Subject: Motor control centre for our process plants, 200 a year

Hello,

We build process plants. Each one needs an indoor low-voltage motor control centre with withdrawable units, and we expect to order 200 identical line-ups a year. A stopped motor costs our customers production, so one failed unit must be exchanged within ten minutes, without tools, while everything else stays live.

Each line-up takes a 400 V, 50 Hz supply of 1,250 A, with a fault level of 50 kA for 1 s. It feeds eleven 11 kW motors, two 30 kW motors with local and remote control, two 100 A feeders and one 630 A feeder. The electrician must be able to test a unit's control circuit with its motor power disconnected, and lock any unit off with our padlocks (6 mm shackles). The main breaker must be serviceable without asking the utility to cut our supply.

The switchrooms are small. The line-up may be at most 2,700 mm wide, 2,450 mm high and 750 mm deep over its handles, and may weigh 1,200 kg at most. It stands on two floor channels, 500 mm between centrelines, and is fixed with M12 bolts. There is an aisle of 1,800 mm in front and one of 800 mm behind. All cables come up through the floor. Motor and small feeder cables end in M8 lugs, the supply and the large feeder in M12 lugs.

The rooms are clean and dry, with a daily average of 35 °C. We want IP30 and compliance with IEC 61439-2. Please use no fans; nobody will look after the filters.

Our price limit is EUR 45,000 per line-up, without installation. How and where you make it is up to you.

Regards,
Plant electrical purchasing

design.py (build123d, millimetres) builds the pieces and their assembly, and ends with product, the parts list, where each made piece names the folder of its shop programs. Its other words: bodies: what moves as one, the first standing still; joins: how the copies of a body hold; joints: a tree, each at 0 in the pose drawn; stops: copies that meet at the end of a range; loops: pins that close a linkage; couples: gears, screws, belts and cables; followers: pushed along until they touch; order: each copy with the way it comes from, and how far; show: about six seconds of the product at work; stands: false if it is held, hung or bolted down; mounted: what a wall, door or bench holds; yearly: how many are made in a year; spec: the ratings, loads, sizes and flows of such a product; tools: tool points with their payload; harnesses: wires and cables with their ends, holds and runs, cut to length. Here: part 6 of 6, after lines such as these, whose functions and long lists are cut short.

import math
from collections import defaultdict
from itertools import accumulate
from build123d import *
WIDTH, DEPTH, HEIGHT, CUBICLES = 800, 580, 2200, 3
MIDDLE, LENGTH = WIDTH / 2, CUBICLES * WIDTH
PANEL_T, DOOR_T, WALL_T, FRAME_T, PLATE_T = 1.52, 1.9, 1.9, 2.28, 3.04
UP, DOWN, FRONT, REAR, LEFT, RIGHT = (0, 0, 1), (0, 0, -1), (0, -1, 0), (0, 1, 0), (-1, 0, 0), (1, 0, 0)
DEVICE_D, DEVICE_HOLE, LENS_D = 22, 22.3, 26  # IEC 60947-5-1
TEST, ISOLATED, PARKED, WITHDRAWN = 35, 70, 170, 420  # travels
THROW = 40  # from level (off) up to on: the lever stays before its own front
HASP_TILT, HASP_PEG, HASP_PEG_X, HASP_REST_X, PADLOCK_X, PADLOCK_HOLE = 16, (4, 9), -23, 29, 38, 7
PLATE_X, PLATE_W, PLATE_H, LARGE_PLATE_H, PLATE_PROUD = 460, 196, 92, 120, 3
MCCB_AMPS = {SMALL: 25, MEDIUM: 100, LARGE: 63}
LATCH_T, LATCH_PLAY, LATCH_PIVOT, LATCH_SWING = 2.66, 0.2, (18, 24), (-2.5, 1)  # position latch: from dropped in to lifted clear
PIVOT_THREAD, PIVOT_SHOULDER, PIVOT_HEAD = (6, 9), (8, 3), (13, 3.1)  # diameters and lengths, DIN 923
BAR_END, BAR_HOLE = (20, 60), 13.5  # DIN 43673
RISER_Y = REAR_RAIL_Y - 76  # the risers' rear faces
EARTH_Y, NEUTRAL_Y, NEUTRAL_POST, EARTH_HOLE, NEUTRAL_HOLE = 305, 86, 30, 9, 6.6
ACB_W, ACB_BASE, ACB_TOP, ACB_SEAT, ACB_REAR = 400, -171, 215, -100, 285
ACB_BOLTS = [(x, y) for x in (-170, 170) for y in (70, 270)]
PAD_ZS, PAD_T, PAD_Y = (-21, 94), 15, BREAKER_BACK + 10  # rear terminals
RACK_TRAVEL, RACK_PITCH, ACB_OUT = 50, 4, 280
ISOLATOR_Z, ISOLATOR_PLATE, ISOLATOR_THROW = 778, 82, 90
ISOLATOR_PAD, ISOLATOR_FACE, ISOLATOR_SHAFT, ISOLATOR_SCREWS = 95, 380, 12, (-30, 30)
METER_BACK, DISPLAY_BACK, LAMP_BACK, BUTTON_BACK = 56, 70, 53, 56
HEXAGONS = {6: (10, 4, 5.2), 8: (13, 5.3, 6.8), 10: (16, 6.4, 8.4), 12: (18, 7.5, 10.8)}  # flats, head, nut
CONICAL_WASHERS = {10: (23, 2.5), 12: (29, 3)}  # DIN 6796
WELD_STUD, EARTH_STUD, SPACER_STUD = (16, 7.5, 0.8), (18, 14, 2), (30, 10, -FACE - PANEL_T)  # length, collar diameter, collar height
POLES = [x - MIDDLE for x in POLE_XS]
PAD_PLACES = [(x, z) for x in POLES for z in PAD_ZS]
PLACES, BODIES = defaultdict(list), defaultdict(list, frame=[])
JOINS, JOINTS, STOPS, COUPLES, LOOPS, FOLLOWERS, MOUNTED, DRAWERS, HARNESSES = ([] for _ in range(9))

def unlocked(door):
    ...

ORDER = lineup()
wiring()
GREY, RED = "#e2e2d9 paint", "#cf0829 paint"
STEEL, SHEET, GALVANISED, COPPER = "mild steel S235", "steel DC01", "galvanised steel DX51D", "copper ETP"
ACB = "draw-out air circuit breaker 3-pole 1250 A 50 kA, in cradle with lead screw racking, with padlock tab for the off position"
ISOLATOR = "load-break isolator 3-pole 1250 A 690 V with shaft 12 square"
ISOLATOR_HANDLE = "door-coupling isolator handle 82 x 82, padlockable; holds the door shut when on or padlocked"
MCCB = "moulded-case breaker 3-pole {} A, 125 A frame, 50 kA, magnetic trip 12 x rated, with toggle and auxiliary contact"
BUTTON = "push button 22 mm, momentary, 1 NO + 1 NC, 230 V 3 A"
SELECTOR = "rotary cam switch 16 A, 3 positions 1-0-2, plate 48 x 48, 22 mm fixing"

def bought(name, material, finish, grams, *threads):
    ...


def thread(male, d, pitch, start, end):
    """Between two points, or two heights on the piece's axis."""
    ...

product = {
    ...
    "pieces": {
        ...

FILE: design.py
        "Voltmeter": bought("digital three-phase voltmeter 48 x 48, 230 V 3 W", "PC V0", "#dcdcd6 plastic", 90),
        "Voltmeter display": bought("digital three-phase voltmeter 48 x 48, 230 V 3 W", "PC V0", "#35161c plastic", 2),
        **{f"{colour} lamp": bought(f"LED indicator light for 22 mm hole, domed lens 26, 230 V AC 1 W, {colour.lower()}", "PC", finish + " plastic", 17, thread(True, DEVICE_D, 1.5, 0, -LAMP_BACK))
           for colour, finish in (("Yellow", "#ecdc1c"), ("Green", "#6cc02e"), ("Red", "#e01b22"))},
        "Ring nut": bought("ring nut M22 x 1.5 for pilot devices", "PA6", "black plastic", 2, thread(False, DEVICE_D, 1.5, 0, -5)),
        "Button body": bought(BUTTON, "PA6", "#8d8f8c plastic", 28, thread(True, DEVICE_D, 1.5, 0, -BUTTON_BACK)),
        "Green button": bought(BUTTON, "PC", "#5fae3c plastic", 3),
        "Red button": bought(BUTTON, "PC", "#d3222b plastic", 3),
        "Selector plate": bought(SELECTOR, "ABS", "#e4e2de plastic", 12, thread(True, DEVICE_D, 1.5, 0, -14)),
        "Selector body": bought(SELECTOR, "PA6", "black plastic", 60, thread(False, DEVICE_D, 1.5, -PLATE_PROUD, -16)),
        "Selector knob": bought(SELECTOR, "PA6", "black plastic", 8),
        "Isolator": bought(ISOLATOR, "BMC", "#d9d6c8 plastic", 9000),
        "Isolator pads": bought(ISOLATOR, COPPER, "silver", 4200, *(thread(False, 12, 1.75, (x, RISER_Y, ISOLATOR_PAD + z), (x, RISER_Y + PAD_T, ISOLATOR_PAD + z)) for x in POLES for z in BAR_END)),
        "Isolator shaft": bought(ISOLATOR, STEEL, "zinc steel", 600),
        "Isolator handle plate": bought(ISOLATOR_HANDLE, "PA6-GF30", "#1a1a1a plastic", 70, *(thread(False, 4, 0.7, (k, k, 0), (k, k, 8)) for k in ISOLATOR_SCREWS)),
        "Isolator grip": bought(ISOLATOR_HANDLE, "zinc", "#232323 paint", 260),
        "Isolator hasp": bought(ISOLATOR_HANDLE, "PA6-GF30", "#58b04a plastic", 14),

        "ACB cradle": bought(ACB, GALVANISED, "zinc steel", 14000, *(thread(False, 10, 1.5, (x, y, ACB_BASE), (x, y, ACB_BASE + 14)) for x, y in ACB_BOLTS)),
        "ACB back wall": bought(ACB, "BMC", "#3a3b3f plastic", 6000),
        "ACB terminals": bought(ACB, COPPER, "silver", 5700, *(thread(False, 12, 1.75, (x, PAD_Y + y, z - PAD_T / 2), (x, PAD_Y + y, z + PAD_T / 2)) for x, z in PAD_PLACES for y in BAR_END)),
        "ACB racking panel": bought(ACB, "PC-ABS V0", "#27282f plastic", 500),
        "ACB racking screw": bought(ACB, "steel C45", "zinc steel", 340),
        "ACB padlock tab": bought(ACB, STEEL, "zinc steel", 20),
        "ACB carriage": bought(ACB, STEEL, "zinc steel", 4500),
        "ACB clusters": bought(ACB, COPPER, "silver", 2200),
        "ACB fascia": bought(ACB, "PC-ABS V0", "#2b2c35 plastic", 36000),  # with the spring mechanism and the poles behind it
        **{"ACB " + part: bought(ACB, "PC-ABS V0", colour + " plastic", grams) for part, colour, grams in (
            ("lever", "#141416", 150), ("trip unit", "#8a8886", 10), ("settings cover", "#b9b02f", 4), ("name plate", "#dcdef0", 4),
            ("contact flag", "#1f8f78", 1), ("rating plate", "#2c3943", 15), ("off button", "#d8341c", 6), ("on button", "#17171a", 6))},
        **{f"{part} {amps} A": bought(MCCB.format(amps), "BMC", colour + " plastic", grams)
           for amps in MCCB_AMPS.values() for part, colour, grams in (("Drawer breaker", "dark grey", 1050), ("Breaker toggle", "black", 6))},
        "Bezel seal": bought("door frame lip seal for air circuit breaker, self-adhesive", "rubber EPDM", "black rubber", 17),
        "Warning plate": bought("self-adhesive warning plate 200 x 100 x 1, with sign ISO 7010 W012 and the words: Terminals behind this cover stay live with the isolator off",
                                "acrylic", "#ecdc1c plastic", 24),
        "Contactor 25 A": bought("motor starter 11 kW 400 V: contactor 25 A, coil 230 V AC, with thermal overload relay", "PA6-GF30 V0", "light grey plastic", 500),
        "Contactor 65 A": bought("motor starter 30 kW 400 V: contactor 65 A, coil 230 V AC, with thermal overload relay", "PA6-GF30 V0", "light grey plastic", 1235),
        "Control rail": bought("DIN rail 35 x 7.5, 500 long", GALVANISED, "zinc steel", 175),
        "Control plug": bought("side-wiping control plug 16-pole 10 A 400 V, clip-in", "PA6-GF30 V0", "#2f6b46 plastic", 55),
        "Control socket": bought("side-wiping control socket 16-pole 10 A 400 V with screw terminals, clip-in", "PA6-GF30 V0", "#2f6b46 plastic", 110),
        "Miniature breaker": bought("circuit breaker 2-pole D3 400 V", "PA6-GF30 V0", "light grey plastic", 200),
        "Terminal strip": bought("rail terminal strip 20 x 4 mm2 with end stops; ways 1 and 2 earth terminals, 6-7 bridged, 8 bridged to the fuse terminals 9 (5x20 F 2 A) and 10-20 (F 1 A)",
                                 "PA6 V0", "grey plastic", 330),
        "Test terminals": bought("rail terminal strip 20 x 2.5 mm2 24 A with end stops; ways 1-3 with shorting links, 4 earth terminal, 5-7, 8-10, 12-13 and 14-15 bridged", "PA6 V0", "grey plastic", 190),
        "Fuse holder": bought("fuse disconnector 3-pole 690 V with three fuses 10x38 aM 4 A, 120 kA", "PA6-GF30 V0", "white plastic", 200),
        "Instrument rail": bought("DIN rail 35 x 7.5, 360 long", GALVANISED, "zinc steel", 125),
        "Wire duct": bought("slotted wiring duct 40 x 40, 500 long", "PVC", "grey plastic", 110),
        "Duct cover": bought("snap-on cover for wiring duct 40, 500 long", "PVC", "grey plastic", 50),
        "Grommet": bought("rubber grommet for hole 40, sheet 1.5", "rubber EPDM", "black rubber", 5),
        "Partition grommet": bought("rubber grommet for hole 40, sheet 2", "rubber EPDM", "black rubber", 5),
        "Control transformer": bought("control transformer 400/230 V 630 VA", "electrical steel M400-50A", "#4a4d52 paint", 7600),
        "Current transformer": bought("current transformer 1250/5, window 61.5 x 10.5, with bar clamp", "PC V0", "black plastic", 550),
        "Neutral insulator": bought(f"busbar insulator {NEUTRAL_POST} high M6", "BMC with brass inserts", "red plastic", 33,
                                    thread(False, 6, 1, 0, 0.35 * NEUTRAL_POST), thread(False, 6, 1, NEUTRAL_POST, 0.65 * NEUTRAL_POST)),
        "Frame screw": {"bought": "ISO7045 M5x10"},
        "Side screw": {"bought": "ISO4762 M5x10", "finish": "zinc steel"},
        "Sheet screw": {"bought": "TAPPING 6.3x16"},
        "Panel screw": {"bought": "TAPPING 4.2x9.5"},
        "Bezel screw": {"bought": "TAPPING 4.2x9.5", "finish": "blackened steel"},
        "Pull screw": {"bought": "ISO4762 M5x16"},
        "Breaker screw": {"bought": "ISO7045 M4x30"},
        "Grip pin": bought("slotted spring pin ISO 8752 4 x 24, heavy duty, 11.24 kN", "spring steel", "oiled spring steel", 1.4),
        "Spring screw": {"bought": "ISO7045 M6x8"},
        "Latch screw": bought("slotted shoulder screw DIN 923 M6, shoulder 8 x 3, with locking patch", "bolt steel 23MnB4", "zinc steel", 6, thread(True, PIVOT_THREAD[0], 1, 0, -PIVOT_THREAD[1])),
        "Comb screw": {"bought": "ISO4762 M6x20", "finish": "zinc steel"},
        "Handle screw": {"bought": "ISO7045 M4x8"},
        "Roof bolt": {"bought": "ISO4017 M12x20"},  # eye bolts take their place for lifting
        "Frame bolt": {"bought": "ISO4017 M8x20"},
        "Neutral bolt": {"bought": "ISO4017 M6x12"},
        "Neutral bar bolt": {"bought": "ISO4017 M6x16"},
        "Clamp bolt": {"bought": "ISO4017 M8x110"},
        **{name: bought(f"hexagon bolt M{d} x {length}, 8.8, with captive conical washer DIN 6796", "bolt steel 23MnB4", "zinc steel", grams, thread(True, d, pitch, 0, CONICAL_WASHERS[d][1] - length))
           for name, d, pitch, length, grams in (("Bus bolt", 12, 1.75, 40, 65), ("Link bolt", 10, 1.5, 30, 36))},
        "Bus nut": bought("hexagon nut M12, class 8, with captive conical washer DIN 6796", "bolt steel 23MnB4", "zinc steel", 27, thread(False, 12, 1.75, 0, CONICAL_WASHERS[12][1] + HEXAGONS[12][2])),
        "Flange nut M6": bought("serrated flange nut M6, class 8, zinc plated, DIN 6923", "steel, class 8", "zinc steel", 3.8, thread(False, 6, 1, 0, 6)),
        "Frame nut": bought("hexagon weld nut M8, DIN 929", STEEL, GREY, 5, thread(False, 8, 1.25, 0, HEXAGONS[8][2])),
        "Weld stud": bought("weld stud M6 x 16, ISO 13918 PT, steel 4.8, copper plated", STEEL, "copper plated steel", 3, thread(True, 6, 1, WELD_STUD[2], WELD_STUD[0])),
        "Earth stud": bought("weld-on earthing stud M6 x 18, contact collar 14 x 2", STEEL, "copper plated steel", 6, thread(True, 6, 1, EARTH_STUD[2], EARTH_STUD[0])),
        "Header stud": bought("weld-on spacer stud M6 x 30, collar 10 x 16.5", STEEL, "copper plated steel", 13, thread(True, 6, 1, SPACER_STUD[2], SPACER_STUD[0])),
        "Wall rivet": {"bought": f"RIVET 4x{PANEL_T + WALL_T:g}"},
        "Partition rivet": {"bought": f"RIVET 4x{2 * WALL_T:g}"},
    },
    "bodies": dict(BODIES),
    "joins": JOINS,
    "joints": JOINTS,
    "stops": STOPS,
    "couples": COUPLES,
    "loops": LOOPS,
    "followers": FOLLOWERS,
    "harnesses": HARNESSES,
    "order": ORDER,
    "stands": False,
    "mounted": MOUNTED,
    "show": [
        {"move": {"isolator handle": ISOLATOR_THROW, **{f"drawer {k} handle": THROW for k in (1, 4, 6, 10, 13)}, "incomer lever": 60}, "seconds": 1},
        {"move": {"drawer 3": PARKED, "drawer 9": PARKED, "drawer 12": ISOLATED, "drawer 12 hasp": HASP_TILT, "incomer lever": 0}, "seconds": 1.5},
        {"move": {**{f"drawer {k} latch": LATCH_SWING[0] for k in (3, 9, 12)},
                  "isolator handle": 0, **unlocked("incomer door"), **unlocked("feeder door"), **unlocked("tall cable door"), **unlocked("top door 3")}, "seconds": 0.6},
        {"move": {"incomer door": 100, "feeder door": 100, "tall cable door": 100, "top door 3": 90, "feeder racking": RACK_TRAVEL}, "seconds": 1.8},
        {"move": {"feeder breaker": 120}, "seconds": 1},
    ],
    "spec": {
        "grams": 950000,
        "size": [LENGTH, None, HEIGHT],
        "volts": 400, "amps": 1250, "hz": 50, "ka": 50, "bil_kv": 8, "watts_lost": 1100, "cooling": "AN", "ip": "IP30",
        "swap": {"pull": FRONT, "grip": "Pull handle-9", "release": "drawer 5 handle", "live": True, "tools": False},
        "mates": [["Control rail-1", "DIN rail"], ["Miniature breaker-1", "DIN foot"], ["Contactor 25 A-1", "DIN foot"],
                  ["Control plate-1", "22 mm hole"], ["Green lamp-1", "22 mm device"], ["Meter-1", "meter 72"], ["Isolator door-1", "cutout 72"],
                  ["Voltmeter-1", "meter 48"], ["Feeder tail-1", "bar end 60"], ["Current transformer-1", "CT window 60"]],
    },
}
